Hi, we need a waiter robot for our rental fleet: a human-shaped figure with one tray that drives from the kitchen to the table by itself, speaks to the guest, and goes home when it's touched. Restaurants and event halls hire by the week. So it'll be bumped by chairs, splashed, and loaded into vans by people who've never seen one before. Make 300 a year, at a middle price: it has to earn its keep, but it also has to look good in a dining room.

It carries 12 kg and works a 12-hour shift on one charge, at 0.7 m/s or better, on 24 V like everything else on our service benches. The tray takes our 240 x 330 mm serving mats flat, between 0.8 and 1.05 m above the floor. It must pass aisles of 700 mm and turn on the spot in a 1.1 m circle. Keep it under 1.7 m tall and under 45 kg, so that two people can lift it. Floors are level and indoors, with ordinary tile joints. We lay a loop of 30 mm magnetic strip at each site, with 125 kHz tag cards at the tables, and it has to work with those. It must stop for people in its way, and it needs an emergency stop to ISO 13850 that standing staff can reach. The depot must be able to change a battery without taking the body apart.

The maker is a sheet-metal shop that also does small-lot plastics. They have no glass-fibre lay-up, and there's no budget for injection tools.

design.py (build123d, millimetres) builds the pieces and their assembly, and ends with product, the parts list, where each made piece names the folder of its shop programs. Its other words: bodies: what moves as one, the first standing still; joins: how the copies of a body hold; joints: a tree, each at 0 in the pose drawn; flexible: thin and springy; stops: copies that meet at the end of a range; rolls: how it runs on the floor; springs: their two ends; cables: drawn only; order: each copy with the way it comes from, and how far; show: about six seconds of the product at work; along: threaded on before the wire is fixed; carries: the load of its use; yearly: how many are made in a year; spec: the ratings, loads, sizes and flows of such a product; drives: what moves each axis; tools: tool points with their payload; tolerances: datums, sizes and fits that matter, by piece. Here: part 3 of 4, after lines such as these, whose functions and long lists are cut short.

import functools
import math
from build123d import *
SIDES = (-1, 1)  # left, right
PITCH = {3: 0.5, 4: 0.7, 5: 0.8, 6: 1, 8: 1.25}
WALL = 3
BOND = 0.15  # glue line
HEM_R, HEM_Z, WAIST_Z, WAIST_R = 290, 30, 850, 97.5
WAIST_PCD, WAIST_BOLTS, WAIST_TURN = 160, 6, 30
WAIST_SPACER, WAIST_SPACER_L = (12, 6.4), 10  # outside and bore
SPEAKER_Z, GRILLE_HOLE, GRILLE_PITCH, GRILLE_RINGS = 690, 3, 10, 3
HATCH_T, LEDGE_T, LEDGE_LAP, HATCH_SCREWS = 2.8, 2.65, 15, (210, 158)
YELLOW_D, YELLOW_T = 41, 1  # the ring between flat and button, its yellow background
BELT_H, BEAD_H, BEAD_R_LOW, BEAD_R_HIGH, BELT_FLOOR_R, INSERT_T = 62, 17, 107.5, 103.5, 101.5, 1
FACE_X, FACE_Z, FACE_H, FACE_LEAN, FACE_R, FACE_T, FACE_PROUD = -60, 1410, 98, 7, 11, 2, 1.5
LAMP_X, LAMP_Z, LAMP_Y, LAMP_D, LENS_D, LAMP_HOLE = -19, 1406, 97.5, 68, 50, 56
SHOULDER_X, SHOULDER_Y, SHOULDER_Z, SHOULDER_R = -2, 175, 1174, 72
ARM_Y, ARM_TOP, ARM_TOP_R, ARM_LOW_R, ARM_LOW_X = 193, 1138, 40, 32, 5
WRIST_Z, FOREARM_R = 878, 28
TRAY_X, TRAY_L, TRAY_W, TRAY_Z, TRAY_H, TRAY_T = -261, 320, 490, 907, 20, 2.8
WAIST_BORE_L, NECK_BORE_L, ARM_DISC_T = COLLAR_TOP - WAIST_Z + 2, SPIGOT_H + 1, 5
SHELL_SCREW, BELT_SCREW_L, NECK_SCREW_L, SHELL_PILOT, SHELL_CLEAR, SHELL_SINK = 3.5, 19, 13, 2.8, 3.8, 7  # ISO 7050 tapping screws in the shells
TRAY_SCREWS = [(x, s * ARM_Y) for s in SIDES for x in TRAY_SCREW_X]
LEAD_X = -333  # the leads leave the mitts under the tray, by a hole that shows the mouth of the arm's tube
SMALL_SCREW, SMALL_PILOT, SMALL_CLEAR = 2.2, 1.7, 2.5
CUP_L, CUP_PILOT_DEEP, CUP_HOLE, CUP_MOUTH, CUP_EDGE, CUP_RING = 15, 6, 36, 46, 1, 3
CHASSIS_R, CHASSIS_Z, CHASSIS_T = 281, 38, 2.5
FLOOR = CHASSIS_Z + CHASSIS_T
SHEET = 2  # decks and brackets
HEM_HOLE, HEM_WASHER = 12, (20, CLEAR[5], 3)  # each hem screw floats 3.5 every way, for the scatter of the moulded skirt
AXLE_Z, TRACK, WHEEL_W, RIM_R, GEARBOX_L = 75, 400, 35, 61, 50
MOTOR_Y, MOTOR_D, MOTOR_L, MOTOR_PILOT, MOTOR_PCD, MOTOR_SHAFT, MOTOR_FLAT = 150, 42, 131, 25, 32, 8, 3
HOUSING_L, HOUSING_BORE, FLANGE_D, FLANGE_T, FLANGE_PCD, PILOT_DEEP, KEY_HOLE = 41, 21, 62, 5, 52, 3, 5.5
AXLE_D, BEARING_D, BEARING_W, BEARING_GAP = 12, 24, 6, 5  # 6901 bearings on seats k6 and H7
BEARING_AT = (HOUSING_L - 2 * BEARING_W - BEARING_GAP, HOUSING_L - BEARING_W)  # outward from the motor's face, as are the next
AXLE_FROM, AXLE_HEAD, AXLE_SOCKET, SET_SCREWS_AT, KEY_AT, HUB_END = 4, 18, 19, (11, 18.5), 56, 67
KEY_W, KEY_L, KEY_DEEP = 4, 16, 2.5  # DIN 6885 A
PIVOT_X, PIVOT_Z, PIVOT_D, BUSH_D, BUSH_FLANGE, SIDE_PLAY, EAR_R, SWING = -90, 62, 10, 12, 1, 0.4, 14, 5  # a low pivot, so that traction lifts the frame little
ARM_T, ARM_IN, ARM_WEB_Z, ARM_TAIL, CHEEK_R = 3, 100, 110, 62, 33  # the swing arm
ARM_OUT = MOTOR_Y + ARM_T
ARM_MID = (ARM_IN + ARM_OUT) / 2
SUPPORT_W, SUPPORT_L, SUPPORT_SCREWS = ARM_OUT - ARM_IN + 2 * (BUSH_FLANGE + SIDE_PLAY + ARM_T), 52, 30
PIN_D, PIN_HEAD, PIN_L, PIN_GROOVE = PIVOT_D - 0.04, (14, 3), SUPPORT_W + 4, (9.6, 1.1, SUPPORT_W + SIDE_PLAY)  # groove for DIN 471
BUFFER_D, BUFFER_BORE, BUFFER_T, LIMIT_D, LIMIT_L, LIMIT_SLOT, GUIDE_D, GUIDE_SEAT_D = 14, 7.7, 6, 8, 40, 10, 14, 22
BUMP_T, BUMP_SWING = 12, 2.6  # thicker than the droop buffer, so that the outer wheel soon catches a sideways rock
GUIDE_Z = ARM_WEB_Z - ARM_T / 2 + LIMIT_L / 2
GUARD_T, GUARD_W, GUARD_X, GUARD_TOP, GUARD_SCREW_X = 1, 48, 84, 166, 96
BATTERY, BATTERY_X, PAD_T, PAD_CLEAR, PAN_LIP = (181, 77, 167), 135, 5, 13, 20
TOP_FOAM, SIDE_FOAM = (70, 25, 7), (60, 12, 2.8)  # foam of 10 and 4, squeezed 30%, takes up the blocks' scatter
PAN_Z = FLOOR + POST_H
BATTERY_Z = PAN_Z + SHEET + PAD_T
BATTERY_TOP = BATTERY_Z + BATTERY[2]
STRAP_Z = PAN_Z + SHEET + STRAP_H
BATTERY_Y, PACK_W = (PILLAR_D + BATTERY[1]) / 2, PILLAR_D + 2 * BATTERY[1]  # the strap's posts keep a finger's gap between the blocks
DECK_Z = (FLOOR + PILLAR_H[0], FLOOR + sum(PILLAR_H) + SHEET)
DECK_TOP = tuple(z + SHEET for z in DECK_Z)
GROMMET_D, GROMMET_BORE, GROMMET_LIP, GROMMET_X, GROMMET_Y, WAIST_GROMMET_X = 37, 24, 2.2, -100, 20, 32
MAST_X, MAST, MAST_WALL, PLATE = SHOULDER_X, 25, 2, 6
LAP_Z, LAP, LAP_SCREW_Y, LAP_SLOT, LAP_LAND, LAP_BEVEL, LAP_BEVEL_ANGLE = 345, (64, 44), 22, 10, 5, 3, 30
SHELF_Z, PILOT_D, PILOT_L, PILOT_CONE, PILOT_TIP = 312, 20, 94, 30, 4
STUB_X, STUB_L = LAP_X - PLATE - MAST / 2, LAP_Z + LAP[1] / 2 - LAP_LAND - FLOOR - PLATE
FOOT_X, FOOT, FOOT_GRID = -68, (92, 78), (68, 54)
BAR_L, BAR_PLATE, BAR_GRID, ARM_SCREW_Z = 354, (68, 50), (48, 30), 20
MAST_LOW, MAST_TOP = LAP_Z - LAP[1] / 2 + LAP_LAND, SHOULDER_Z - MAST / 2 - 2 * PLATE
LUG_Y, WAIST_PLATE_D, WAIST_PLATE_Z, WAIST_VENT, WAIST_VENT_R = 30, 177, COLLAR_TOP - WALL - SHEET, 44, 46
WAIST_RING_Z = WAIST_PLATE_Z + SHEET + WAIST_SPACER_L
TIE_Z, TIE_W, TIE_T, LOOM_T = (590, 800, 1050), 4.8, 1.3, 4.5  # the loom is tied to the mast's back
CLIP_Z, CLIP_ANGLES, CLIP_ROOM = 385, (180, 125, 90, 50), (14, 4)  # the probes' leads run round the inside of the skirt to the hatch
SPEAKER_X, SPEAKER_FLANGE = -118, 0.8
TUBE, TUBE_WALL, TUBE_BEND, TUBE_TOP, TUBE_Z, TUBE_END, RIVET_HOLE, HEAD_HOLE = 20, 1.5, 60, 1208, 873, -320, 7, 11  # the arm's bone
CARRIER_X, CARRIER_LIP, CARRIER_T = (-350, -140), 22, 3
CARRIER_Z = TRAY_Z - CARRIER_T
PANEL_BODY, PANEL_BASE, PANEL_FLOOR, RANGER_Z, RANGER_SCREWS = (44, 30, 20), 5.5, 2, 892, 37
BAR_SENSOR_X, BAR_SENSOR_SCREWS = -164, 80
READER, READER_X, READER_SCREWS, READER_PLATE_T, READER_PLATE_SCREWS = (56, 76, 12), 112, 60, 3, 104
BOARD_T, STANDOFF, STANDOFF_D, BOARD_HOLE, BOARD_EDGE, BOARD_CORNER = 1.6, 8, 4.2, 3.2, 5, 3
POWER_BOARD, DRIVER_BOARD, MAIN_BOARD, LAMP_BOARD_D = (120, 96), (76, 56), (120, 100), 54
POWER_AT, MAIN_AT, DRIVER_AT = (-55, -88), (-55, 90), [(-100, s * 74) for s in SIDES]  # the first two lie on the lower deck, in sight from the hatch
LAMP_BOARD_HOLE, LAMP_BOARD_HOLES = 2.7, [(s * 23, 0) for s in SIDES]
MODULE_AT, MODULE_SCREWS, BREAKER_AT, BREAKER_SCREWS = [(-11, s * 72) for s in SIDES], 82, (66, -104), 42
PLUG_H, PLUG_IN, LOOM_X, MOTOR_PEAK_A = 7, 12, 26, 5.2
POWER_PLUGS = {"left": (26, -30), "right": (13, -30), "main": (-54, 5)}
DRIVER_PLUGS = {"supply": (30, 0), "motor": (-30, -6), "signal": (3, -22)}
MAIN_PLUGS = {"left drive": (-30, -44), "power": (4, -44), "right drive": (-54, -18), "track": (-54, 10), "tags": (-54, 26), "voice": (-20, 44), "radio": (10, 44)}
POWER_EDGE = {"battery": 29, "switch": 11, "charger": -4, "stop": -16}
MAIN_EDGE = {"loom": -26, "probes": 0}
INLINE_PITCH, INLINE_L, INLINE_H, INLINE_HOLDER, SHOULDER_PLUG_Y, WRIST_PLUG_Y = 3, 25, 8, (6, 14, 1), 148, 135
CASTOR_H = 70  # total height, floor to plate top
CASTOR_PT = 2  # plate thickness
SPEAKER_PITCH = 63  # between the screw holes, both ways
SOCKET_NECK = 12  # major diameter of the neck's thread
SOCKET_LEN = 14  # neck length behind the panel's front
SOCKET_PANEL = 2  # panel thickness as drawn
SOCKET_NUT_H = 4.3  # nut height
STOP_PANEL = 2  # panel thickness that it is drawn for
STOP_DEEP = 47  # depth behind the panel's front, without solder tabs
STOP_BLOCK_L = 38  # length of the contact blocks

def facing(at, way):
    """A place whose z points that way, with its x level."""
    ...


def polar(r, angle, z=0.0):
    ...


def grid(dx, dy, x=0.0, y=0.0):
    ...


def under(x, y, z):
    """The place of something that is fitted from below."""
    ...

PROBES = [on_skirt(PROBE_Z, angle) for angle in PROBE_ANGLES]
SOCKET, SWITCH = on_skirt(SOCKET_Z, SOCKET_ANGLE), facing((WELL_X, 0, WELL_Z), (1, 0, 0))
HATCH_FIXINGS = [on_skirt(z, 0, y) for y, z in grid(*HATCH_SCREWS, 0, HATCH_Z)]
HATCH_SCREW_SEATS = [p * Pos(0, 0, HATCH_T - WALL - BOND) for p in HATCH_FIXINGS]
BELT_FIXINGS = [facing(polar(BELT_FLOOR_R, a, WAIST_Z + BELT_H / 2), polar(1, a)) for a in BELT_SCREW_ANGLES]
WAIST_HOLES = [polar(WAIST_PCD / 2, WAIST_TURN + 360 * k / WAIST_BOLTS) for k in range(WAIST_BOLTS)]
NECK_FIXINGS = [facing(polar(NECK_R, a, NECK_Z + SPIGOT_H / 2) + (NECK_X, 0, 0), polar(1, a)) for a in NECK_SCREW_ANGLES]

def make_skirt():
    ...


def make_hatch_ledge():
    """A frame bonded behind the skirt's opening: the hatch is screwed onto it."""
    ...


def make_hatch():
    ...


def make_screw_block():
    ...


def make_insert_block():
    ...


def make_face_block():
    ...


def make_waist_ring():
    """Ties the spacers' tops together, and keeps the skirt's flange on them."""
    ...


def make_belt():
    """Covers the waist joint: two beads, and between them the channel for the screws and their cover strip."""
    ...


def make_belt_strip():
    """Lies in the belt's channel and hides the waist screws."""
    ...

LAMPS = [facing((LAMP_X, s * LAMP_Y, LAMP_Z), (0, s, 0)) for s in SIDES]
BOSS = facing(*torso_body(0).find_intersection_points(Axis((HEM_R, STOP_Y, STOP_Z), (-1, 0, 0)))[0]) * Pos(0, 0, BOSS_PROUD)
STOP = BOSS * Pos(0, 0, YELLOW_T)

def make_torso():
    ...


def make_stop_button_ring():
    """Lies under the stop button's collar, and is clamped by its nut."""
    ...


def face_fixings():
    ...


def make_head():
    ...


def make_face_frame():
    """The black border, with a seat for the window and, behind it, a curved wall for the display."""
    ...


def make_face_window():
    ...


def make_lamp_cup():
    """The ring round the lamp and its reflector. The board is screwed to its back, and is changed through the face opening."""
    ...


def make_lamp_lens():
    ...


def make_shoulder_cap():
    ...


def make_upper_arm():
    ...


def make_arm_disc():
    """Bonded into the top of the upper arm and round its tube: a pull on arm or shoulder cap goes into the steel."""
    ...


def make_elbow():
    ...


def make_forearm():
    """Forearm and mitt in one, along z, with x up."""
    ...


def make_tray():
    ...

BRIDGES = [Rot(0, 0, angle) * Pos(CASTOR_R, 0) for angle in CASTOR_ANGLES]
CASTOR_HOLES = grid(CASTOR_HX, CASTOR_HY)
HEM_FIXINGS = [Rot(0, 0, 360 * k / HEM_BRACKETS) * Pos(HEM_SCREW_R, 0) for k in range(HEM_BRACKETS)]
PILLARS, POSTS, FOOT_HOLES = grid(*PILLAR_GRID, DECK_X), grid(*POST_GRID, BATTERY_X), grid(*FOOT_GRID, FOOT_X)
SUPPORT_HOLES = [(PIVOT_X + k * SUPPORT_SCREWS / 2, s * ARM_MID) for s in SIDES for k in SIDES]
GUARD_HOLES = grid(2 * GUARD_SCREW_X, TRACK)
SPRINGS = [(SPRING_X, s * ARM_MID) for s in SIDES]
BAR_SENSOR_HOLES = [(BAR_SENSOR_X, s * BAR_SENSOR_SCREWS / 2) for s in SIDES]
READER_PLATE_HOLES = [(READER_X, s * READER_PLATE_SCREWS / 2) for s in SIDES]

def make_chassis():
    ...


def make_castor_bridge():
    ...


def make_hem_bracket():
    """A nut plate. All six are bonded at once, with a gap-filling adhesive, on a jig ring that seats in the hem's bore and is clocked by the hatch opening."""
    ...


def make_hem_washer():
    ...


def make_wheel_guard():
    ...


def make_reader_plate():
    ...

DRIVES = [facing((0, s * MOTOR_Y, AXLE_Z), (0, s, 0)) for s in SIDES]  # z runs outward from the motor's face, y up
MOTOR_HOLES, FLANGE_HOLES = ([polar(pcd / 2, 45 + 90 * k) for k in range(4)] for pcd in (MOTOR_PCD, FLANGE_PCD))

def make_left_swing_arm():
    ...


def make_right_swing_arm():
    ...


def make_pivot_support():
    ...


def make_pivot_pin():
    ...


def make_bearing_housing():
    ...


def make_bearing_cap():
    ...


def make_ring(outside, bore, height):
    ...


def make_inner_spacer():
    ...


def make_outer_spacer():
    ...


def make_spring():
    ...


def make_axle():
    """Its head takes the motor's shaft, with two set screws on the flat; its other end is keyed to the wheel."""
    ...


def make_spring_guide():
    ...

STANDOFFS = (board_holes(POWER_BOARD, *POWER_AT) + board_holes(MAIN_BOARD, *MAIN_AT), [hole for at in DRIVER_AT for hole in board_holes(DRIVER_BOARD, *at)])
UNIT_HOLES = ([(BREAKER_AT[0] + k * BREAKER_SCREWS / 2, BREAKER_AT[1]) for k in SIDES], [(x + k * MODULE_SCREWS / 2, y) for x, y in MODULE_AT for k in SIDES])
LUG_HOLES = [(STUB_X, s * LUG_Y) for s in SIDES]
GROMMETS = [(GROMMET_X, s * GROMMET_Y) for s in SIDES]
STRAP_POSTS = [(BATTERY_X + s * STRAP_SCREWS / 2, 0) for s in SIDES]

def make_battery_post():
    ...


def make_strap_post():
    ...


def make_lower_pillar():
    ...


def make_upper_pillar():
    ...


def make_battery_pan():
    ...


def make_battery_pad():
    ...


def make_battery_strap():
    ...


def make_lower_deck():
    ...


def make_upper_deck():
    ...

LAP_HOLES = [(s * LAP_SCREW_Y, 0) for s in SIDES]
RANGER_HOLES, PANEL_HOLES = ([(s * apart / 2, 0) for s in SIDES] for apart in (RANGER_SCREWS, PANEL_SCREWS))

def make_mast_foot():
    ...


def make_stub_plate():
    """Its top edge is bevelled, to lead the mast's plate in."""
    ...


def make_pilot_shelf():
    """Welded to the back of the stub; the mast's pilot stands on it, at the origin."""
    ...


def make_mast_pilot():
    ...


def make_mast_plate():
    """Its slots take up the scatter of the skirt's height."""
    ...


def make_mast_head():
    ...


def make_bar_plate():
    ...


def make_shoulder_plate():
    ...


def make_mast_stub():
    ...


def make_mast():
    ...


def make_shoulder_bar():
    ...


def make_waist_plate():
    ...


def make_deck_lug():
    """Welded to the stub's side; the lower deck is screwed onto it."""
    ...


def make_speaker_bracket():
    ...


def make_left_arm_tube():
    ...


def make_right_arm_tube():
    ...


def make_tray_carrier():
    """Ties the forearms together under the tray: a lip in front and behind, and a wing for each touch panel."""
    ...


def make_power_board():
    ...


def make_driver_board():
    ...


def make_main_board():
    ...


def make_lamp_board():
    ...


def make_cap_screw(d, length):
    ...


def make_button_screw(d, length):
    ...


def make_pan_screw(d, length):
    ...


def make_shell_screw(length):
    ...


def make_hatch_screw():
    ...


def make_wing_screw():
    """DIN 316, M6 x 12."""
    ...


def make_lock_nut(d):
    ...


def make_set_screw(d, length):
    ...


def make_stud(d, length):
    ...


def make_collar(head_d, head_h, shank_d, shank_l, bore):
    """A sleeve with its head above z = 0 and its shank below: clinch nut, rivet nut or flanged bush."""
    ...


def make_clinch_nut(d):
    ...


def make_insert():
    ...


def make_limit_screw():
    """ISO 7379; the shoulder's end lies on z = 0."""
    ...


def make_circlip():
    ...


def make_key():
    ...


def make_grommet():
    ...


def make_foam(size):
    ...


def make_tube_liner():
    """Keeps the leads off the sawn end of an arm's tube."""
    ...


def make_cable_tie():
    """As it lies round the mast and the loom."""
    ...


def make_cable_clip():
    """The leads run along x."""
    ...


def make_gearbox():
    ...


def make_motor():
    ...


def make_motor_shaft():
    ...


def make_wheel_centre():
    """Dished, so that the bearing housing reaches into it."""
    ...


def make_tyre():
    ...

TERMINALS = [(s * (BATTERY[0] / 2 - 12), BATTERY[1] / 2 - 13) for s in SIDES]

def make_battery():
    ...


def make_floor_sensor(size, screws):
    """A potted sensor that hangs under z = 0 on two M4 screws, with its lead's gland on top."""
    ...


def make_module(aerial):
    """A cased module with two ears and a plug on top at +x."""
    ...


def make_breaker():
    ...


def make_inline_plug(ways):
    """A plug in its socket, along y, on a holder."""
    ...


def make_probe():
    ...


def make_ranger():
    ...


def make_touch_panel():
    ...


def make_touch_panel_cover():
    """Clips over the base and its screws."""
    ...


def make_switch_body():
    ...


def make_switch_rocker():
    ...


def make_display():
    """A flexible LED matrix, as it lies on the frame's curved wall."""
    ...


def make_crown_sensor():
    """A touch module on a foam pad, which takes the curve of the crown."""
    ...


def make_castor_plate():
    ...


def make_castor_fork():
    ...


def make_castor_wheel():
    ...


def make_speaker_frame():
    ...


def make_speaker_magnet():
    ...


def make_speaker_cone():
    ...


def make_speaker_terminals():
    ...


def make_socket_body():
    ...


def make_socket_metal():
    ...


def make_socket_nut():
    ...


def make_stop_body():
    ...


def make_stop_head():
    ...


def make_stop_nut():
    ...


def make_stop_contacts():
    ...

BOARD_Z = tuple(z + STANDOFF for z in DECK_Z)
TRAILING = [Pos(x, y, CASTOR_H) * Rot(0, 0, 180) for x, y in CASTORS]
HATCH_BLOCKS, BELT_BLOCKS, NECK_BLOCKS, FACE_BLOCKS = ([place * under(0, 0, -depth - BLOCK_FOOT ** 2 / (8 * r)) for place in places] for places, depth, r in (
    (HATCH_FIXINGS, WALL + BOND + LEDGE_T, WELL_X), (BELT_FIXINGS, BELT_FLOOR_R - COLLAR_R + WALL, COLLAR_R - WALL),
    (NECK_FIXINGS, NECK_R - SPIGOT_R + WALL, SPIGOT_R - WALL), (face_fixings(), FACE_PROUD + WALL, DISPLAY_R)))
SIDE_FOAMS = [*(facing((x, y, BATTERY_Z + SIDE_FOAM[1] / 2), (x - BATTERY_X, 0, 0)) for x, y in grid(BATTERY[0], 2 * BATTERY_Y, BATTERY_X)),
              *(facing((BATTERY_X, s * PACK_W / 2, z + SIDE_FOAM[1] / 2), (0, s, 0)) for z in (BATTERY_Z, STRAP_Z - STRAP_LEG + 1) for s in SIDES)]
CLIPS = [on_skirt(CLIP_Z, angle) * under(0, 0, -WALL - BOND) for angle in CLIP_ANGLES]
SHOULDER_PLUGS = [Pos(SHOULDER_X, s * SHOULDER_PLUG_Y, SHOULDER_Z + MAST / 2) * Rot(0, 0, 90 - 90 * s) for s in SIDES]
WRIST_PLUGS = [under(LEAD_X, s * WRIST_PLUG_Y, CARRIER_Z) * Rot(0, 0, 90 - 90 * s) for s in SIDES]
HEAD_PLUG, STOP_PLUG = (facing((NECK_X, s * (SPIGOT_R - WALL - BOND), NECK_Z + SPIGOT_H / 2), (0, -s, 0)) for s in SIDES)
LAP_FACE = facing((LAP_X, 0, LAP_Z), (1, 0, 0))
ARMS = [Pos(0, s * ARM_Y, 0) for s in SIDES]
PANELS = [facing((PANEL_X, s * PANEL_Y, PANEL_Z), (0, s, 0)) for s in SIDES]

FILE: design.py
PINS = [facing((PIVOT_X, s * (ARM_MID + SUPPORT_W / 2), PIVOT_Z), (0, -s, 0)) for s in SIDES]
SPEAKER, RANGER = facing((SPEAKER_X, 0, SPEAKER_Z), (-1, 0, 0)), facing((CARRIER_X[0] - CARRIER_T / 2, 0, RANGER_Z), (-1, 0, 0))


def copies(piece, places):
    return [place * piece for place in places]


def above(points, z):
    return [Pos(x, y, z) for x, y, *_ in points]


def below(points, z):
    return [under(x, y, z) for x, y, *_ in points]


def on_each(places, z, points=((0, 0),)):
    return [place * spot for place in places for spot in above(points, z)]


def under_each(places, z, points):
    return [place * spot for place in places for spot in below(points, z)]


def spots(places):
    return [place.position for place in places]


if __name__ == "__main__":
    assembly = Compound(children=[
        Pos(0, 0, CHASSIS_Z) * make_chassis(),  # Chassis-1
        *copies(make_castor_bridge(), on_each(BRIDGES, FLOOR)),  # Castor bridge
        *copies(make_lock_nut(5), under_each(BRIDGES, CASTOR_H - CASTOR_PT, CASTOR_HOLES)),  # Bridge nut
        *copies(make_castor_plate(), on_each(BRIDGES, CASTOR_H)),  # Castor plate
        *copies(make_castor_fork(), TRAILING),  # Castor fork
        *copies(make_castor_wheel(), TRAILING),  # Castor wheel
        *copies(make_cap_screw(5, 12), on_each(BRIDGES, CASTOR_H + SHEET, CASTOR_HOLES)),  # Castor screw
        *copies(make_pivot_support(), [Pos(PIVOT_X, s * ARM_MID, FLOOR) for s in SIDES]),  # Pivot support
        *copies(make_clinch_nut(6), above(SUPPORT_HOLES, FLOOR + ARM_T)),  # Support nut
        *copies(make_button_screw(6, 12), below(SUPPORT_HOLES, CHASSIS_Z)),  # Support screw
        Location() * make_left_swing_arm(),  # Left swing arm-1
        Location() * make_right_swing_arm(),  # Right swing arm-1
        *copies(make_collar(18, BUSH_FLANGE, BUSH_D, 6, PIVOT_D),
                [facing((PIVOT_X, s * y, PIVOT_Z), (0, s * k, 0)) for s in SIDES for k, y in zip(SIDES, (ARM_IN, ARM_OUT))]),  # Pivot bush
        *copies(make_pivot_pin(), PINS),  # Pivot pin
        *copies(make_circlip(), on_each(PINS, PIN_GROOVE[2] + 0.05)),  # Circlip
        *copies(make_bearing_housing(), DRIVES),  # Bearing housing
        *copies(make_cap_screw(4, 14), on_each(DRIVES, ARM_T + FLANGE_T, FLANGE_HOLES)),  # Flange screw
        *copies(make_lock_nut(4), under_each(DRIVES, 0, FLANGE_HOLES)),  # Flange nut
        *copies(make_ring(BEARING_D, 16.4, BEARING_W), [drive * Pos(0, 0, z) for drive in DRIVES for z in BEARING_AT]),  # Bearing outer ring
        *copies(make_ring(15.8, AXLE_D, BEARING_W), [drive * Pos(0, 0, z) for drive in DRIVES for z in BEARING_AT]),  # Bearing inner ring
        *copies(make_inner_spacer(), on_each(DRIVES, BEARING_AT[0] + BEARING_W)),  # Inner spacer
        *copies(make_outer_spacer(), on_each(DRIVES, BEARING_AT[0] + BEARING_W)),  # Outer spacer
        *copies(make_bearing_cap(), on_each(DRIVES, HOUSING_L)),  # Bearing cap
        *copies(make_gearbox(), DRIVES),  # Gearbox
        *copies(make_motor(), DRIVES),  # Motor
        *copies(make_motor_shaft(), DRIVES),  # Motor shaft
        *copies(make_cap_screw(4, 50), on_each(DRIVES, HOUSING_L + SHEET, MOTOR_HOLES)),  # Motor screw
        *copies(make_axle(), DRIVES),  # Axle
        *copies(make_set_screw(5, 6), [drive * facing((0, MOTOR_FLAT + 6, z), (0, 1, 0)) for drive in DRIVES for z in SET_SCREWS_AT]),  # Set screw
        *copies(make_key(), on_each(DRIVES, KEY_AT, [(0, AXLE_D / 2 - KEY_DEEP)])),  # Key
        *copies(make_wheel_centre(), DRIVES),  # Wheel centre
        *copies(make_tyre(), DRIVES),  # Tyre
        *copies(make_ring(16, 4.3, 1.5), on_each(DRIVES, HUB_END)),  # Hub washer
        *copies(make_cap_screw(4, 10), on_each(DRIVES, HUB_END + 1.5)),  # Hub screw
        *copies(make_spring(), above(SPRINGS, ARM_WEB_Z)),  # Spring
        *copies(make_spring_guide(), above(SPRINGS, GUIDE_Z)),  # Spring guide
        *copies(make_ring(BUFFER_D, BUFFER_BORE, BUMP_T), below(SPRINGS, GUIDE_Z)),  # Bump buffer
        *copies(make_ring(BUFFER_D, BUFFER_BORE, BUFFER_T), above(SPRINGS, GUIDE_Z - LIMIT_L)),  # Droop buffer
        *copies(make_limit_screw(), below(SPRINGS, GUIDE_Z)),  # Limit screw
        *copies(make_wheel_guard(), [Pos(0, s * TRACK / 2, FLOOR) for s in SIDES]),  # Wheel guard
        *copies(make_clinch_nut(4), below(GUARD_HOLES + READER_PLATE_HOLES, CHASSIS_Z)),  # Chassis nut
        *copies(make_pan_screw(4, 6), above(GUARD_HOLES, FLOOR + GUARD_T)),  # Guard screw
        Pos(BAR_SENSOR_X, 0, CHASSIS_Z) * make_floor_sensor((25, 110, 16), BAR_SENSOR_SCREWS),  # Track sensor-1
        Pos(READER_X, 0, FLOOR) * make_reader_plate(),  # Reader plate-1
        Pos(READER_X, 0, FLOOR) * make_floor_sensor(READER, READER_SCREWS),  # Tag reader-1
        *copies(make_pan_screw(4, 8), above(BAR_SENSOR_HOLES, FLOOR) + above(READER_PLATE_HOLES + [(READER_X, s * READER_SCREWS / 2) for s in SIDES], FLOOR + READER_PLATE_T)),  # Sensor screw
        *copies(make_battery_post(), above(POSTS, FLOOR)),  # Battery post
        *copies(make_button_screw(6, 12), below(POSTS, CHASSIS_Z)),  # Post screw
        Pos(BATTERY_X, 0, PAN_Z) * make_battery_pan(),  # Battery pan-1
        *copies(make_strap_post(), above(STRAP_POSTS, PAN_Z + SHEET)),  # Strap post
        *copies(make_button_screw(6, 12), above(POSTS, PAN_Z + SHEET) + below(STRAP_POSTS, PAN_Z)),  # Pan screw
        Pos(BATTERY_X, 0, PAN_Z + SHEET) * make_battery_pad(),  # Battery pad-1
        *copies(make_battery(), [Pos(BATTERY_X, s * BATTERY_Y, BATTERY_Z) * Rot(0, 0, 90 - 90 * s) for s in SIDES]),  # Battery
        Pos(BATTERY_X, 0, STRAP_Z) * make_battery_strap(),  # Battery strap-1
        *copies(make_foam(TOP_FOAM), [Pos(BATTERY_X, s * BATTERY_Y, BATTERY_TOP) for s in SIDES]),  # Top foam
        *copies(make_foam(SIDE_FOAM), SIDE_FOAMS),  # Side foam
        *copies(make_wing_screw(), above(STRAP_POSTS, STRAP_Z + SHEET)),  # Strap screw
        Pos(FOOT_X, 0, FLOOR) * make_mast_foot(),  # Mast foot-1
        Pos(STUB_X, 0, FLOOR + PLATE) * make_mast_stub(),  # Mast stub-1
        LAP_FACE * Pos(0, 0, -PLATE) * make_stub_plate(),  # Stub plate-1
        Pos(MAST_X, 0, SHELF_Z - PLATE) * make_pilot_shelf(),  # Pilot shelf-1
        Pos(MAST_X, 0, SHELF_Z) * make_mast_pilot(),  # Mast pilot-1
        under(MAST_X, 0, SHELF_Z - PLATE) * make_cap_screw(6, 16),  # Pilot screw-1
        LAP_FACE * make_mast_plate(),  # Mast plate-1
        *copies(make_cap_screw(6, 12), on_each([LAP_FACE], PLATE, LAP_HOLES)),  # Lap screw
        Pos(MAST_X, 0, MAST_LOW) * make_mast(),  # Mast-1
        *copies(make_cable_tie(), [Pos(MAST_X, 0, z) for z in TIE_Z]),  # Cable tie
        Pos(MAST_X, 0, MAST_TOP) * make_mast_head(),  # Mast head-1
        Pos(0, 0, WAIST_PLATE_Z) * make_waist_plate(),  # Waist plate-1
        *copies(make_clinch_nut(6), below(WAIST_HOLES, WAIST_PLATE_Z)),  # Waist nut
        *copies(make_deck_lug(), [Pos(STUB_X, s * LUG_Y, DECK_Z[0]) * Rot(0, 0, 90 - 90 * s) for s in SIDES]),  # Deck lug
        *copies(make_clinch_nut(6), below(LUG_HOLES, DECK_Z[0] - SHEET)),  # Lug nut
        Pos(SPEAKER_X, 0, SPEAKER_Z) * make_speaker_bracket(),  # Speaker bracket-1
        *copies(make_button_screw(8, 20), below(FOOT_HOLES, CHASSIS_Z)),  # Foot screw
        *copies(make_lock_nut(8), above(FOOT_HOLES, FLOOR + PLATE)),  # Foot nut
        *copies(make_clinch_nut(3), under_each([SPEAKER], -SHEET, grid(SPEAKER_PITCH, SPEAKER_PITCH))),  # Speaker nut
        SPEAKER * make_speaker_frame(),  # Speaker frame-1
        SPEAKER * make_speaker_magnet(),  # Speaker magnet-1
        SPEAKER * make_speaker_cone(),  # Speaker cone-1
        SPEAKER * make_speaker_terminals(),  # Speaker terminals-1
        *copies(make_pan_screw(3, 6), on_each([SPEAKER], SPEAKER_FLANGE, grid(SPEAKER_PITCH, SPEAKER_PITCH))),  # Speaker screw
        *copies(make_lower_pillar(), above(PILLARS, FLOOR)),  # Lower pillar
        *copies(make_button_screw(6, 12), below(PILLARS, CHASSIS_Z)),  # Pillar screw
        Pos(0, 0, DECK_Z[0]) * make_lower_deck(),  # Lower deck-1
        *copies(make_button_screw(6, 12), above(SPRINGS, DECK_TOP[0])),  # Guide screw
        *copies(make_button_screw(6, 12), above(LUG_HOLES, DECK_TOP[0])),  # Lug screw
        *copies(make_stud(6, 25), above(PILLARS, DECK_Z[0] + (25 + SHEET) / 2)),  # Pillar stud
        *copies(make_upper_pillar(), above(PILLARS, DECK_TOP[0])),  # Upper pillar
        Pos(0, 0, DECK_Z[1]) * make_upper_deck(),  # Upper deck-1
        *copies(make_button_screw(6, 12), above(PILLARS, DECK_TOP[1])),  # Deck screw
        *copies(make_grommet(), [*above(GROMMETS, DECK_TOP[0]), *above(GROMMETS, DECK_TOP[1]), Pos(WAIST_GROMMET_X, 0, WAIST_PLATE_Z + SHEET)]),  # Grommet
        *copies(make_ring(STANDOFF_D, 3, STANDOFF), above(STANDOFFS[0], DECK_Z[0]) + above(STANDOFFS[1], DECK_Z[1])),  # Standoff
        Pos(*POWER_AT, BOARD_Z[0]) * make_power_board(),  # Power board-1
        *copies(make_driver_board(), above(DRIVER_AT, BOARD_Z[1])),  # Driver board
        Pos(*MAIN_AT, BOARD_Z[0]) * make_main_board(),  # Main board-1
        *copies(make_pan_screw(3, 6), above(STANDOFFS[0], BOARD_Z[0] + BOARD_T) + above(STANDOFFS[1], BOARD_Z[1] + BOARD_T)),  # Board screw

        Pos(*BREAKER_AT, DECK_TOP[0]) * make_breaker(),  # Circuit breaker-1
        Pos(*MODULE_AT[0], DECK_TOP[1]) * make_module(aerial=False),  # Voice module-1
        Pos(*MODULE_AT[1], DECK_TOP[1]) * make_module(aerial=True),  # Radio module-1
        *copies(make_clinch_nut(4), below(UNIT_HOLES[0], DECK_Z[0]) + below(UNIT_HOLES[1], DECK_Z[1])),  # Deck nut
        *copies(make_pan_screw(4, 8), above(UNIT_HOLES[0], DECK_TOP[0] + SHEET) + above(UNIT_HOLES[1], DECK_TOP[1] + SHEET)),  # Module screw
        Location() * make_skirt(),  # Skirt-1
        *copies(make_hem_bracket(), on_each(HEM_FIXINGS, FLOOR)),  # Hem bracket
        *copies(make_clinch_nut(5), on_each(HEM_FIXINGS, FLOOR + SHEET)),  # Hem nut
        *copies(make_hem_washer(), below(spots(HEM_FIXINGS), CHASSIS_Z)),  # Hem washer
        *copies(make_button_screw(5, 12), below(spots(HEM_FIXINGS), CHASSIS_Z - HEM_WASHER[2])),  # Hem screw
        *copies(make_screw_block(), BELT_BLOCKS + NECK_BLOCKS),  # Screw block
        *copies(make_ring(*WAIST_SPACER, WAIST_SPACER_L), above(WAIST_HOLES, WAIST_PLATE_Z + SHEET)),  # Waist spacer
        Pos(0, 0, WAIST_RING_Z) * make_waist_ring(),  # Waist ring-1
        *copies(make_button_screw(6, 20), above(WAIST_HOLES, WAIST_RING_Z + SHEET)),  # Waist screw
        *copies(make_probe(), PROBES),  # Ultrasonic probe
        *copies(make_cable_clip(), CLIPS),  # Cable clip
        SOCKET * make_socket_body(),  # Charge socket-1
        SOCKET * make_socket_metal(),  # Charge socket contacts-1
        SOCKET * Pos(0, 0, SOCKET_PANEL - WALL - BOND) * make_socket_nut(),  # Charge socket nut-1
        Location() * make_hatch_ledge(),  # Hatch ledge-1
        Location() * make_hatch(),  # Hatch-1
        *copies(make_insert_block(), HATCH_BLOCKS),  # Insert block
        *copies(make_insert(), on_each(HATCH_SCREW_SEATS, -HATCH_T)),  # Hatch insert
        *copies(make_hatch_screw(), HATCH_SCREW_SEATS),  # Hatch screw
        BOSS * make_stop_button_ring(),  # Stop button ring-1
        STOP * make_stop_body(),  # Stop button body-1
        STOP * make_stop_head(),  # Stop button head-1
        STOP * Pos(0, 0, STOP_PANEL - WALL - YELLOW_T) * make_stop_nut(),  # Stop button nut-1
        STOP * make_stop_contacts(),  # Stop button contacts-1
        SWITCH * make_switch_body(),  # Main switch-1
        SWITCH * make_switch_rocker(),  # Main switch rocker-1
        Pos(0, 0, WAIST_Z) * make_belt(),  # Belt-1
        Location() * make_torso(),  # Torso-1
        *copies(make_shell_screw(BELT_SCREW_L), BELT_FIXINGS),  # Belt screw
        Pos(0, 0, WAIST_Z + BELT_H / 2) * make_belt_strip(),  # Belt strip-1
        Pos(SHOULDER_X, 0, SHOULDER_Z) * make_shoulder_bar(),  # Shoulder bar-1
        *copies(make_shoulder_plate(), [facing((SHOULDER_X, s * BAR_L / 2, SHOULDER_Z), (0, s, 0)) for s in SIDES]),  # Shoulder plate
        Pos(MAST_X, 0, MAST_TOP + PLATE) * make_bar_plate(),  # Bar plate-1
        *copies(make_cap_screw(6, 12), above(grid(*BAR_GRID, MAST_X), MAST_TOP + 2 * PLATE)),  # Bar screw
        ARMS[0] * make_left_arm_tube(),  # Left arm tube-1
        ARMS[1] * make_right_arm_tube(),  # Right arm tube-1
        *copies(make_cap_screw(6, 10), [facing((SHOULDER_X, s * (ARM_Y - TUBE / 2 + TUBE_WALL), SHOULDER_Z + k * ARM_SCREW_Z), (0, s, 0)) for s in SIDES for k in SIDES]),  # Arm screw
        *copies(make_collar(10, 1, RIVET_HOLE - 0.1, 12, 5), above(TRAY_SCREWS, TUBE_Z + TUBE / 2)),  # Rivet nut
        *copies(make_tube_liner(), [arm * end for arm in ARMS for end in (Pos(SHOULDER_X, 0, TUBE_TOP), facing((TUBE_END, 0, TUBE_Z), (-1, 0, 0)))]),  # Tube liner
        *copies(make_elbow(), ARMS),  # Elbow
        *copies(make_upper_arm(), ARMS),  # Upper arm
        *copies(make_arm_disc(), on_each(ARMS, ARM_TOP - ARM_DISC_T, [(SHOULDER_X, 0)])),  # Arm disc
        *copies(make_forearm(), [arm * Pos(0, 0, WRIST_Z) * Rot(0, -90, 0) for arm in ARMS]),  # Forearm
        *copies(make_shoulder_cap(), [Pos(SHOULDER_X, s * SHOULDER_Y, SHOULDER_Z) * Rot(0, 0, 90 + 90 * s) for s in SIDES]),  # Shoulder cap
        *copies(make_ring(10, 5.3, 20), below(TRAY_SCREWS, CARRIER_Z)),  # Tray post
        Location() * make_tray_carrier(),  # Tray carrier-1
        *copies(make_inline_plug(6), SHOULDER_PLUGS + WRIST_PLUGS),  # Arm plug
        HEAD_PLUG * make_inline_plug(8),  # Head plug-1
        STOP_PLUG * make_inline_plug(2),  # Stop plug-1
        *copies(make_touch_panel(), PANELS),  # Touch panel
        *copies(make_clinch_nut(4), under_each(PANELS, -CARRIER_T, PANEL_HOLES)),  # Panel nut
        *copies(make_pan_screw(4, 8), on_each(PANELS, PANEL_FLOOR, PANEL_HOLES)),  # Panel screw
        *copies(make_touch_panel_cover(), PANELS),  # Touch panel cover
        RANGER * make_ranger(),  # Infrared sensor-1
        *copies(make_pan_screw(3, 6), on_each([RANGER], BOARD_T, RANGER_HOLES)),  # Infrared screw
        *copies(make_clinch_nut(3), under_each([RANGER], -CARRIER_T, RANGER_HOLES)),  # Infrared nut
        Pos(TRAY_X, 0, TRAY_Z) * make_tray(),  # Tray-1
        *copies(make_ring(14, 5, 1.5), above(TRAY_SCREWS, TRAY_Z + TRAY_T)),  # Tray washer
        *copies(make_button_screw(5, 40), above(TRAY_SCREWS, TRAY_Z + TRAY_T + 1.5)),  # Tray screw
        Location() * make_head(),  # Head-1
        *copies(make_shell_screw(NECK_SCREW_L), NECK_FIXINGS),  # Neck screw
        Location() * make_crown_sensor(),  # Crown sensor-1
        Location() * make_face_frame(),  # Face frame-1
        Pos(LAMP_X, 0, FACE_Z) * make_display(),  # Face display-1
        Location() * make_face_window(),  # Face window-1
        *copies(make_face_block(), FACE_BLOCKS),  # Face block
        *copies(make_pan_screw(SMALL_SCREW, 9.5), face_fixings()),  # Face screw
        *copies(make_lamp_cup(), LAMPS),  # Lamp cup
        *copies(make_lamp_board(), on_each(LAMPS, -CUP_L - BOARD_T)),  # Lamp board
        *copies(make_pan_screw(SMALL_SCREW, 6.5), under_each(LAMPS, -CUP_L - BOARD_T, LAMP_BOARD_HOLES)),  # Lamp screw
        *copies(make_lamp_lens(), LAMPS),  # Lamp lens
    ])


# ---------------------------------------------------------------- the product's lists
WHITE, RED, BLACK = "#f4f1e8 paint", "#b5121b paint", "black paint"
STEEL, BAR, ALLOY = "mild steel S235", "aluminium 6061-T6", "aluminium 5052-H32"
UP, DOWN, FRONT, BACK = [0, 0, 1], [0, 0, -1], [-1, 0, 0], [1, 0, 0]
HANDS = list(zip((1, 2), SIDES, ("left", "right")))
GEAR_MOTOR = "planetary gear motor 42 mm, 24 V, 110 rpm, 2.7 N m, encoder"
CASTOR = "swivel castor, top plate 60 x 60, 50 x 20 rubber, 40 kg"
WHEEL = "drive wheel 150 x 35, rubber on aluminium, bore 12 with keyway, 60 kg"
STOP_BUTTON = "emergency stop button 22 mm, 30 mm head, twist release, 1 NC"
MAIN_SWITCH = "round rocker switch, hole 23, on-off, 16 A, panel to 3 mm"
LOUDSPEAKER = "full-range loudspeaker 78 x 78 x 34, 8 ohm, 10 W"
TOUCH_SWITCH = "touch exit switch, 86 series, 92 x 86, 12 V 0.2 W"
CHARGE_SOCKET = "DC barrel socket, panel 5.5 x 2.5, M12, 24 V 5 A"


def made(material, finish, *names, **more):
    return {name: {"folder": name.lower().replace(" ", "_"), "material": material, "finish": finish, **more} for name in names}


def stock(size, *names, **more):
    return {name: {"bought": size, **more} for name in names}


def unit(sold_as, material, finish, grams, threads=()):
    return {"bought": sold_as, "material": material, "finish": finish, "grams": grams, **({"threads": threads} if threads else {})}


def threads(d, start, end, points=((0, 0),), male=False, pitch=None):
    return [{"male": male, "d": d, "pitch": pitch or PITCH[d], "from": [x, y, start], "to": [x, y, end]} for x, y, *_ in points]


def ids(name, count=1, lot=1):
    """The names of count copies: the first so many, or a later lot of them."""
    return [f"{name}-{(lot - 1) * count + k + 1}" for k in range(count)]


def joined(how, name, count, to, hosts=1):
    return [[copy, f"{to}-{k * hosts // count + 1}", how] for k, copy in enumerate(ids(name, count))]


def put(names, way, travel):
    return {"put": [names] if isinstance(names, str) else names, "from": list(way), "travel": travel}


def put_each(name, places, travel, way=1, lot=1):
    return [put(copy, place.z_axis.direction * way, travel) for copy, place in zip(ids(name, len(places), lot), places)]


def group(name, first, *steps):
    return {"group": name, "steps": [{"put": [first]}, *steps]}


def drive_steps(n, s, hand):
    out, inward = [0, s, 0], [0, -s, 0]
    rings = list(zip(ids("Bearing outer ring", 2, n), ids("Bearing inner ring", 2, n)))
    bushes = ids("Pivot bush", 2, n)
    return [group(f"{hand} drive", f"{hand.title()} swing arm-1", put(bushes[0], inward, 20), put(bushes[1], out, 20),
                  put(f"Bump buffer-{n}", UP, 30), put(f"Spring-{n}", UP, 130), put(f"Spring guide-{n}", UP, 160),
                  put(f"Droop buffer-{n}", DOWN, 60), put(f"Limit screw-{n}", DOWN, 100),
                  put(f"Bearing housing-{n}", out, 50), put(ids("Flange screw", 4, n), out, 50), put(ids("Flange nut", 4, n), inward, 20), put(f"Axle-{n}", out, 70),
                  put(rings[0], out, 50), put([f"Inner spacer-{n}", f"Outer spacer-{n}"], out, 50), put(rings[1], out, 50), put(f"Bearing cap-{n}", out, 40),
                  put([f"Gearbox-{n}", f"Motor-{n}", f"Motor shaft-{n}"], inward, 80), put(ids("Motor screw", 4, n), out, 80), put(ids("Set screw", 2, n), UP, 40),
                  put(f"Key-{n}", UP, 30), put([f"Wheel centre-{n}", f"Tyre-{n}"], out, 50), put(f"Hub washer-{n}", out, 20), put(f"Hub screw-{n}", out, 20),
                  group(f"{hand} support", f"Pivot support-{n}", put(ids("Support nut", 2, n), UP, 60)), put(f"@{hand} support", DOWN, 60),
                  put(f"Pivot pin-{n}", out, 130), put(f"Circlip-{n}", inward, 20)),
            put(f"@{hand} drive", UP, 300)]


def deck_steps(level, name, units):
    first, nuts = level * len(STANDOFFS[0]), level * len(UNIT_HOLES[0])
    posts, screws = (ids(piece, first + len(STANDOFFS[level]))[first:] for piece in ("Standoff", "Board screw"))
    clinched, fixings = (ids(piece, nuts + len(UNIT_HOLES[level]))[nuts:] for piece in ("Deck nut", "Module screw"))
    return [group(name.lower(), f"{name}-1", put(posts + clinched, DOWN, 30), put(ids("Grommet", 2, level + 1), UP, 20), put(units, UP, 40), put(screws + fixings, UP, 40)),
            put(f"@{name.lower()}", UP, 160)]


def arm_steps(n, s, hand):
    elbow = {**put(f"Elbow-{n}", UP, 380), "turn": {"at": [SHOULDER_X - TUBE_BEND, s * ARM_Y, TUBE_Z + TUBE_BEND], "axis": [0, 1, 0], "angle": -45}}
    return [group(f"{hand} arm", f"{hand.title()} arm tube-1", elbow, put(ids("Rivet nut", 2, n), UP, 30),
                  *(put(liner, way, 20) for liner, way in zip(ids("Tube liner", 2, n), (UP, FRONT))), put(f"Upper arm-{n}", UP, 310), put(f"Arm disc-{n}", UP, 90),
                  put(f"Forearm-{n}", FRONT, 310)),
            put(f"@{hand} arm", [0, s, 0], 160), put(ids("Arm screw", 2, n), [0, s, 0], 50), put(f"Arm plug-{n}", UP, 40), put(f"Shoulder cap-{n}", UP, 150)]


def lamp_steps(n, s, hand):
    out, inward = [0, s, 0], [0, -s, 0]
    return [group(f"{hand} lamp", f"Lamp cup-{n}", put(f"Lamp board-{n}", inward, 20), put(ids("Lamp screw", 2, n), inward, 20), put(f"Lamp lens-{n}", out, 20)),
            put(f"@{hand} lamp", out, 40)]


def lead(d, colour, *corners, start="frame"):
    """A cable along these corners, each rounded as far along its legs as they allow, up to 7 d; a fourth number sets how far the rounding reaches."""
    points = [Vector(*tuple(c)[:3]) for c in corners]
    legs = [b - a for a, b in zip(points, points[1:])]
    room = [leg.length * (0.95 if k in (0, len(legs) - 1) else 0.49) for k, leg in enumerate(legs)]
    through = [[start, points[0], legs[0].normalized()]]
    for k, corner in enumerate(corners[1:-1]):
        reach = (*corner, min(room[k], room[k + 1], 7 * d))[3]
        for way, side in ((legs[k].normalized(), -1), (legs[k + 1].normalized(), 1)):
            through.append(["frame", points[k + 1] + way * reach * side, way])
    return {"d": d, "finish": f"{colour} plastic", "through": [*through, ["frame", points[-1], legs[-1].normalized()]]}


def plug(board, name, rise, shift=0.0):
    """The top of an upright plug, and the point over it where its lead turns."""
    (x, y), plugs, level = {"power": (POWER_AT, POWER_PLUGS, 0), "main": (MAIN_AT, MAIN_PLUGS, 0),
                            "left": (DRIVER_AT[0], DRIVER_PLUGS, 1), "right": (DRIVER_AT[1], DRIVER_PLUGS, 1)}[board]
    top = Vector(x + shift, y, BOARD_Z[level] + BOARD_T + PLUG_H) + Vector(plugs[name])
    return [top, top + (0, 0, rise)]


def edge_plug(name, reach, shift=0.0):
    """The plug in a socket that faces the hatch, and the point behind it where its lead turns."""
    (x, y), size, edge = (POWER_AT, POWER_BOARD, POWER_EDGE) if name in POWER_EDGE else (MAIN_AT, MAIN_BOARD, MAIN_EDGE)
    mouth = Vector(x + size[0] / 2, y + edge[name] + shift, BOARD_Z[0] + BOARD_T + PLUG_H / 2)
    return [mouth - (PLUG_IN, 0, 0), mouth + (reach, 0, 0)]


def inline(place, end, reach, shift=0.0):
    """One end of an in-line plug, -1 toward the base, and the point where its lead turns."""
    return [(place * Pos(shift, end * (INLINE_L / 2 + k), INLINE_HOLDER[2] + INLINE_H / 2)).position for k in (0, reach)]


def behind(place, *depths):
    return [(place * Pos(0, 0, -depth)).position for depth in depths]


def stop_terminal(side):
    """Round the stop button's contact block, and into the terminal at that end of it."""
    end, entry = STOP_BLOCK_L / 2, 8 - STOP_DEEP
    return [(STOP * Pos(0, side * y, z)).position for y, z in ((end + 13, entry - 22), (end + 13, entry), (end - 5, entry))]


def terminal(end, side, rise):
    top = Vector(BATTERY_X + end * TERMINALS[1][0], side * (BATTERY_Y + TERMINALS[1][1]), BATTERY_TOP - 4)
    return [top, top + (0, 0, rise)]


def stud(side, rise):
    top = Vector(BREAKER_AT[0] + 7 * side, BREAKER_AT[1], DECK_TOP[0] + 30)
    return [top, top + (0, 0, rise)]


def module_plug(k, side, rise):
    top = Vector(MODULE_AT[k][0] + 22 * side, MODULE_AT[k][1], DECK_TOP[1] + 27)
    return [top, top + (0, 0, rise)]


def in_grommets(side, angle, *heights, r=7):
    """A lead's place in that side's grommets, at these heights."""
    return [Vector(GROMMET_X, side * GROMMET_Y) + polar(r, side * angle, z) for z in heights]


def between_decks(lower, side, angle, upper):
    """From a plug on the lower deck through the grommet to one on the upper."""
    beneath, over = in_grommets(side, angle, lower[-1].Z, upper[-1].Z)
    return [*lower, (*beneath, 15), over, *upper[::-1]]


def tied(y, low, high):
    """Along the mast's back, through the ties from low to high."""
    return [(MAST_X + (MAST + LOOM_T) / 2, y, z) for z in (low - 30, high + 30)]


def to_mast(name, y):
    """From a socket at the hatch to the mast's back."""
    mouth, turn = edge_plug(name, 24, y if name == "loom" else 0)
    return [mouth, turn, (turn.X, y, LAP_Z - 25), (turn.X, y, DECK_TOP[1] + 40)]


def up_mast(name, y):
    """On through the ties and the waist's grommet to under the shoulders."""
    return [*to_mast(name, y), *tied(y, *TIE_Z[:2]), (LOOM_X, y, WAIST_PLATE_Z - 25), (LOOM_X, y, WAIST_PLATE_Z + 30), *tied(y, TIE_Z[2], TIE_Z[2])]


def up_neck(name, y, place):
    """Up the mast, round the back of its head, and to a plug in the neck."""
    return [*up_mast(name, y), *((MAST_X + BAR_PLATE[0] / 2 + 8, y, MAST_TOP + k) for k in (-15, 50)), *inline(place, -1, 35)[::-1]]


def to_shoulder(s, y, place):
    """Up the mast, and along the shoulder bar to the plug under the cap."""
    end, turn = inline(place, -1, 40)
    return [*up_mast("loom", y), (LOOM_X, s * 40, MAST_TOP - 15), (LOOM_X, s * 45, turn.Z), turn, end]


def down_arm(s, shoulder, wrist):
    """From that plug through the arm's tube, and out of the mitt to the plug under the tray. It is laid before the shells go on."""
    x, y, over, low = SHOULDER_X + 5.5, s * (ARM_Y + 4), TUBE_TOP + 22, TUBE_Z - 5
    (start, rise), (end, _) = inline(shoulder, 1, 11), inline(wrist, -1, 0)
    return [start, rise, (SHOULDER_X - 10, rise.Y, over), (x, y, over), (x, y, low, TUBE_BEND + 5), (LEAD_X, y, low), (LEAD_X, s * ARM_Y, end.Z, 11), end]


def round_skirt(n, place, angle):
    """From a probe through the clips that lie between it and the hatch."""
    lane = 3.2 * (n - 1.5)
    spans = [sorted(((clip * Pos(k * 16, -lane, 2 + CLIP_ROOM[1] / 2)).position for k in SIDES), key=lambda p: -p.dot(polar(1, at + 90)))
             for clip, at in zip(CLIPS, CLIP_ANGLES) if at < angle]
    return [*behind(place, 20, 40), *((*p, 9) for span in spans for p in span), *edge_plug("probes", 125, lane)[::-1]]


# The figure is built on its mast, and set over the finished base
FIGURE_STEPS = [
    put("Waist plate-1", UP, 300), put("Mast plate-1", FRONT, 30), put("Mast head-1", UP, 30), put("Speaker bracket-1", FRONT, 60),
    put(ids("Waist nut", WAIST_BOLTS), DOWN, 30), put(ids("Speaker nut", 4), BACK, 20), put("Grommet-5", UP, 20), {"put": ids("Cable tie", len(TIE_Z)), "in_place": "tied"},
    put([f"Speaker {part}-1" for part in ("frame", "magnet", "cone", "terminals")], FRONT, 60), put(ids("Speaker screw", 4), FRONT, 20),
    group("skirt", "Skirt-1", group("ledge", "Hatch ledge-1", *put_each("Insert block", HATCH_BLOCKS, 25), *put_each("Hatch insert", HATCH_FIXINGS, 20)),
          put("@ledge", FRONT, 200), *put_each("Screw block", BELT_BLOCKS, 25),
          *(step for n, place in enumerate(HEM_FIXINGS, 1) for step in (group(f"nut plate {n}", f"Hem bracket-{n}", put(f"Hem nut-{n}", UP, 70)),
                                                                        {"put": [f"@nut plate {n}"], "path": [list(place.x_axis.direction * -10), [0, 0, -80]]})),
          *put_each("Ultrasonic probe", PROBES, 40), put(["Charge socket-1", "Charge socket contacts-1"], SOCKET.z_axis.direction, 30),
          *put_each("Charge socket nut", [SOCKET], 30, -1), *put_each("Cable clip", CLIPS, 20)),
    put("@skirt", UP, 1200), put(ids("Waist spacer", WAIST_BOLTS), UP, 30), put("Waist ring-1", UP, 300), put(ids("Waist screw", WAIST_BOLTS), UP, 30),
    group("torso", "Torso-1", *put_each("Screw block", NECK_BLOCKS, 25, lot=3), put("Stop button ring-1", STOP.z_axis.direction, 20),
          put(["Stop button body-1", "Stop button head-1"], STOP.z_axis.direction, 40),
          *put_each("Stop button nut", [STOP], 30, -1), *put_each("Stop button contacts", [STOP], 30, -1)),
    put("Belt-1", UP, 350), put("@torso", UP, 350),
    *put_each("Belt screw", BELT_FIXINGS, 30), {"put": ["Belt strip-1"], "in_place": "wound"},
    group("shoulders", "Shoulder bar-1", put("Bar plate-1", DOWN, 20), *(put(f"Shoulder plate-{n}", [0, s, 0], 20) for n, s, hand in HANDS)),
    {"put": ["@shoulders"], "path": [[0, -90, 0], [0, 0, 15], [0, -170, 0], [0, 0, -15], [0, -100, 0]]}, put(ids("Bar screw", 4), UP, 180),
    *(step for hand in HANDS for step in arm_steps(*hand)), put(ids("Tray post", 4), UP, 40),
    group("carrier", "Tray carrier-1", *(put(ids("Panel nut", 2, n), [0, -s, 0], 20) for n, s, hand in HANDS), put(ids("Infrared nut", 2), BACK, 20),
          *put_each("Touch panel", PANELS, 40), *(put(ids("Panel screw", 2, n), [0, s, 0], 30) for n, s, hand in HANDS), *put_each("Touch panel cover", PANELS, 20),
          put("Infrared sensor-1", FRONT, 30), put(ids("Infrared screw", 2), FRONT, 30), put(ids("Arm plug", 2, 2), DOWN, 30)),
    put("@carrier", UP, 100), put("Tray-1", UP, 40), put(ids("Tray washer", 4), UP, 30), put(ids("Tray screw", 4), UP, 60),
    group("head", "Head-1", {"put": ["Crown sensor-1"], "path": [[0, 0, -100], [-160, 0, 0]]}, *put_each("Face block", FACE_BLOCKS, 25),
          *(step for hand in HANDS for step in lamp_steps(*hand)),
          put("Face frame-1", FRONT, 90), *put_each("Face screw", face_fixings(), 20), put("Face display-1", FRONT, 60), put("Face window-1", FRONT, 60)),
    put(["Head plug-1", "Stop plug-1"], UP, 40), put("@head", UP, 60), *put_each("Neck screw", NECK_FIXINGS, 30),
]

product = {
    "name": "Restaurant waiter robot",
    "yearly": 300,
    "pieces": {
        **made("PA6", WHITE, "Skirt", "Torso", "Head", "Upper arm", "Forearm"),
        **made("PA6", RED, "Shoulder cap", "Elbow"),
        **made("PVC", RED, "Belt"),
        **made("ABS", WHITE, "Hatch"),
        **made("ABS", "#f4f1e8 plastic", "Hatch ledge", "Tray", "Reader plate", "Screw block", "Insert block", "Face block", "Arm disc"),
        **made("ABS", "white plastic", "Belt strip", flexible=True),
        **made("ABS", "yellow plastic", "Stop button ring"),
        **made("ABS", "#b9bcc4 plastic", "Lamp cup"),
        **made("resin", "black plastic", "Face frame"),
        **made("acrylic", "#26303c smoked acrylic", "Face window"),
        **made("acrylic", "#d8f3ff plastic", "Lamp lens"),
        **made(STEEL, BLACK, "Chassis", "Castor bridge", "Mast foot", "Mast stub", "Stub plate", "Deck lug", "Mast", "Mast plate", "Mast head", "Waist plate", "Speaker bracket",
               "Pilot shelf", "Shoulder bar", "Bar plate", "Shoulder plate", "Left arm tube", "Right arm tube"),
        **made(STEEL, "zinc steel", "Left swing arm", "Right swing arm", "Pivot support", "Bearing cap", "Hem bracket", "Hem washer"),
        **made("steel C45", "blackened steel", "Axle", "Pivot pin", "Inner spacer", "Outer spacer"),
        **made("spring steel", "blackened steel", "Spring"),
        **made(BAR, "aluminium", "Bearing housing", "Spring guide", "Battery post", "Strap post", "Lower pillar", "Upper pillar", "Mast pilot"),
        **made(ALLOY, "aluminium", "Lower deck", "Upper deck", "Battery pan", "Battery strap", "Wheel guard", "Waist ring"),
        **made(ALLOY, WHITE, "Tray carrier"),
        **made("rubber", "black rubber", "Battery pad"),
        **made("FR4", "green plastic", "Power board", "Driver board", "Main board"),
        **made("FR4", "white plastic", "Lamp board"),
        # Screws of the base, mast and arms that have no lock nut are bought with a nylon locking patch, DIN 267-28, which their names leave out
        **stock("ISO4762 M5x12", "Castor screw"),
        **stock("ISO7040 M5", "Bridge nut"),
        **stock("ISO7380 M6x12", "Support screw", "Post screw", "Pan screw", "Pillar screw", "Guide screw", "Lug screw", "Deck screw"),
        **stock("ISO7380 M6x20", "Waist screw"),
        **stock("ISO7380 M8x20", "Foot screw"),
        **stock("ISO7040 M8", "Foot nut"),
        **stock("ISO7380 M5x12", "Hem screw"),
        **stock("ISO7380 M5x40", "Tray screw", material="stainless steel 304", finish="stainless steel"),
        **stock("ISO4762 M4x10", "Hub screw"),
        **stock("ISO4762 M4x14", "Flange screw"),
        **stock("ISO10511 M4", "Flange nut"),
        **stock("ISO4762 M4x50", "Motor screw"),
        **stock("ISO4762 M6x10", "Arm screw"),
        **stock("ISO4762 M6x12", "Bar screw", "Lap screw"),
        **stock("ISO4762 M6x16", "Pilot screw"),
        **stock("ISO10642 M3x10", "Hatch screw", finish=WHITE),
        **stock("INSERT M3x6", "Hatch insert"),
        **stock("ISO7045 M4x6", "Guard screw"),
        **stock("ISO7045 M4x8", "Sensor screw", "Module screw", "Panel screw"),
        **stock("ISO7045 M3x6", "Board screw", "Infrared screw", "Speaker screw"),
        **stock("ISO4026 M5x6", "Set screw"),
        **stock("ROD M6x25", "Pillar stud"),
        **stock("TAPPING 2.2x9.5", "Face screw"),
        **stock("TAPPING 2.2x6.5", "Lamp screw"),
        **stock("CLINCH M6", "Support nut", "Waist nut", "Lug nut"),
        **stock("CLINCH M5", "Hem nut"),
        **stock("CLINCH M4", "Deck nut", "Chassis nut", "Panel nut"),
        **stock("CLINCH M3", "Speaker nut", "Infrared nut"),
        **stock("STANDOFF M3x8", "Standoff"),
        **stock("BEARING 6901", "Bearing outer ring", "Bearing inner ring"),
        **{name: unit(f"countersunk tapping screw ISO 7050 3.5 x {length}, white head", "steel", WHITE, 0.8, threads(SHELL_SCREW, -SHELL_SCREW / 2, -length, male=True, pitch=-1.3))
           for name, length in (("Belt screw", BELT_SCREW_L), ("Neck screw", NECK_SCREW_L))},
        "Bump buffer": unit("rubber buffer washer 7.7 x 14 x 12", "rubber NR", "black rubber", 1.4),
        "Droop buffer": unit("rubber buffer washer 7.7 x 14 x 6", "rubber NR", "black rubber", 0.7),
        "Limit screw": unit("shoulder screw 8 x 40, M6, ISO 7379, 12.9", "alloy steel 12.9", "blackened steel", 23, threads(6, 0, -11, male=True)),
        "Circlip": unit("shaft circlip DIN 471 10 x 1, groove 9.6 x 1.1", "spring steel", "blackened spring steel", 0.4),
        "Key": unit("parallel key DIN 6885 A 4 x 4 x 16", "steel C45", "steel", 2),
        "Hub washer": unit("penny washer M4 x 16", "zinc steel", "zinc steel", 2),
        "Strap screw": unit("wing screw M6 x 12, DIN 316, zinc steel", "malleable iron and steel 4.6", "zinc steel", 13.5, threads(6, 0, -12, male=True)),
        "Pivot bush": unit("flanged plain bush 10 x 12 x 7, flange 18, plastic", "filled pa6 with solid lubricant", "dark grey plastic", 0.6),
        "Rivet nut": unit("blind rivet nut M5, flat head, sheet 0.5-3, steel", "zinc steel", "zinc steel", 2, threads(5, -6.5, -12)),
        "Waist spacer": unit("aluminium round spacer M6 x 10, plain, outside 12", "aluminium", "aluminium", 2.2),
        "Tray post": unit("plain aluminium spacer M5 x 20, 10 across", "aluminium", "aluminium", 3),
        # Keeps spills out of the arms. Its 1 mm of rubber, squeezed to 0.8, is drawn in one with the steel
        "Tray washer": unit("sealing washer M5 x 14, stainless with bonded EPDM", "stainless steel 304", "stainless steel", 1),
        "Top foam": unit("self-adhesive EPDM foam pad 70 x 25 x 10", "foam", "black foam", 2),
        "Side foam": unit("self-adhesive EPDM foam pad 70 x 12 x 4", "foam", "black foam", 0.4),
        "Tube liner": unit("ribbed open liner for square tube 20 x 20 x 1.5", "LDPE", "black plastic", 1),
        "Cable tie": {**unit("cable tie 4.8 x 200, nylon, 220 N", "pa66", "white plastic", 1.45), "flexible": True},
        "Cable clip": unit("self-adhesive flat cable clip 16 x 20, nylon", "pa66", "white plastic", 1),
        **{name: unit(f"latching in-line plug and socket, 3 mm pitch, {ways} ways, 5 A, on a self-adhesive holder", "pa66", "black plastic", ways / 2)
           for name, ways in (("Arm plug", 6), ("Head plug", 8), ("Stop plug", 2))},
        "Grommet": {**unit("rubber grommet for a 30 mm hole, 30 x 24, 2 mm panel", "rubber", "black rubber", 3.6), "flexible": True},
        "Gearbox": unit(GEAR_MOTOR, "steel and zinc", "steel", 350, threads(4, 0, -8, MOTOR_HOLES)),
        "Motor": unit(GEAR_MOTOR, "zinc steel", "grey zinc steel", 352),
        "Motor shaft": unit(GEAR_MOTOR, "steel C45", "steel", 12),
        "Wheel centre": unit(WHEEL, "aluminium", "aluminium", 250),
        "Tyre": unit(WHEEL, "rubber", "black rubber", 240),
        "Castor plate": unit(CASTOR, "zinc steel", "zinc steel", 86),
        "Castor fork": unit(CASTOR, "zinc steel", "zinc steel", 93),
        "Castor wheel": unit(CASTOR, "rubber", "black rubber", 33),
        "Battery": unit("sealed lead-acid battery 12 V 20 Ah, 181 x 77 x 167", "ABS", "dark grey plastic", 6000),
        "Circuit breaker": unit("thermal circuit breaker 24 V 15 A, self-resetting", "bakelite", "black plastic", 30),
        "Track sensor": unit("magnetic guide sensor, 8 points, serial TTL, 12 V 0.5 W", "aluminium", "black paint", 90,
                             threads(4, 0, -8, [(0, s * BAR_SENSOR_SCREWS / 2) for s in SIDES])),
        "Tag reader": unit("RFID reader 125 kHz, serial TTL, 12 V 0.6 W", "ABS", "black plastic", 70, threads(4, 0, -8, [(0, s * READER_SCREWS / 2) for s in SIDES])),
        "Voice module": unit("SD card voice player with 10 W amplifier, 12 V", "ABS", "black plastic", 70),
        "Radio module": unit("Wi-Fi serial module with 433 MHz remote receiver, 5 V 1 W", "ABS", "black plastic", 70),
        "Speaker frame": unit(LOUDSPEAKER, "zinc steel", "zinc steel", 112),
        "Speaker magnet": unit(LOUDSPEAKER, "hard ferrite", "black ferrite", 62),
        "Speaker cone": {**unit(LOUDSPEAKER, "paper", "black paper", 3), "flexible": True},
        "Speaker terminals": unit(LOUDSPEAKER, "tinned brass on fibre board", "tin", 0.5),
        "Ultrasonic probe": unit("ultrasonic distance sensor 40 kHz in a rubber collar, hole 19, 5 V 0.1 W", "ABS", WHITE, 12),
        "Infrared sensor": unit("infrared distance sensor, 20 to 150 cm, 5 V 0.2 W", "ABS", "black plastic", 5),
        "Touch panel": unit(TOUCH_SWITCH, "PC", "#e2e0d6 plastic", 60),
        "Touch panel cover": unit(TOUCH_SWITCH, "PC", "#e2e0d6 plastic", 30),
        "Crown sensor": unit("capacitive touch sensor with foil on a foam pad, 5 V", "foam", "copper", 4),
        "Face display": unit("flexible LED matrix display module 128 x 60, blue-white, 5 V 3 W", "FR4", "#23406e plastic", 35),
        "Charge socket": unit(CHARGE_SOCKET, "pa6, glass-filled", "black plastic", 2, threads(SOCKET_NECK, 0, -SOCKET_LEN, male=True, pitch=1)),
        "Charge socket contacts": unit(CHARGE_SOCKET, "brass, nickel-plated", "nickel", 0.55),
        "Charge socket nut": unit(CHARGE_SOCKET, "brass, nickel-plated", "nickel", 2, threads(SOCKET_NECK, -SOCKET_PANEL, -SOCKET_PANEL - SOCKET_NUT_H, pitch=1)),
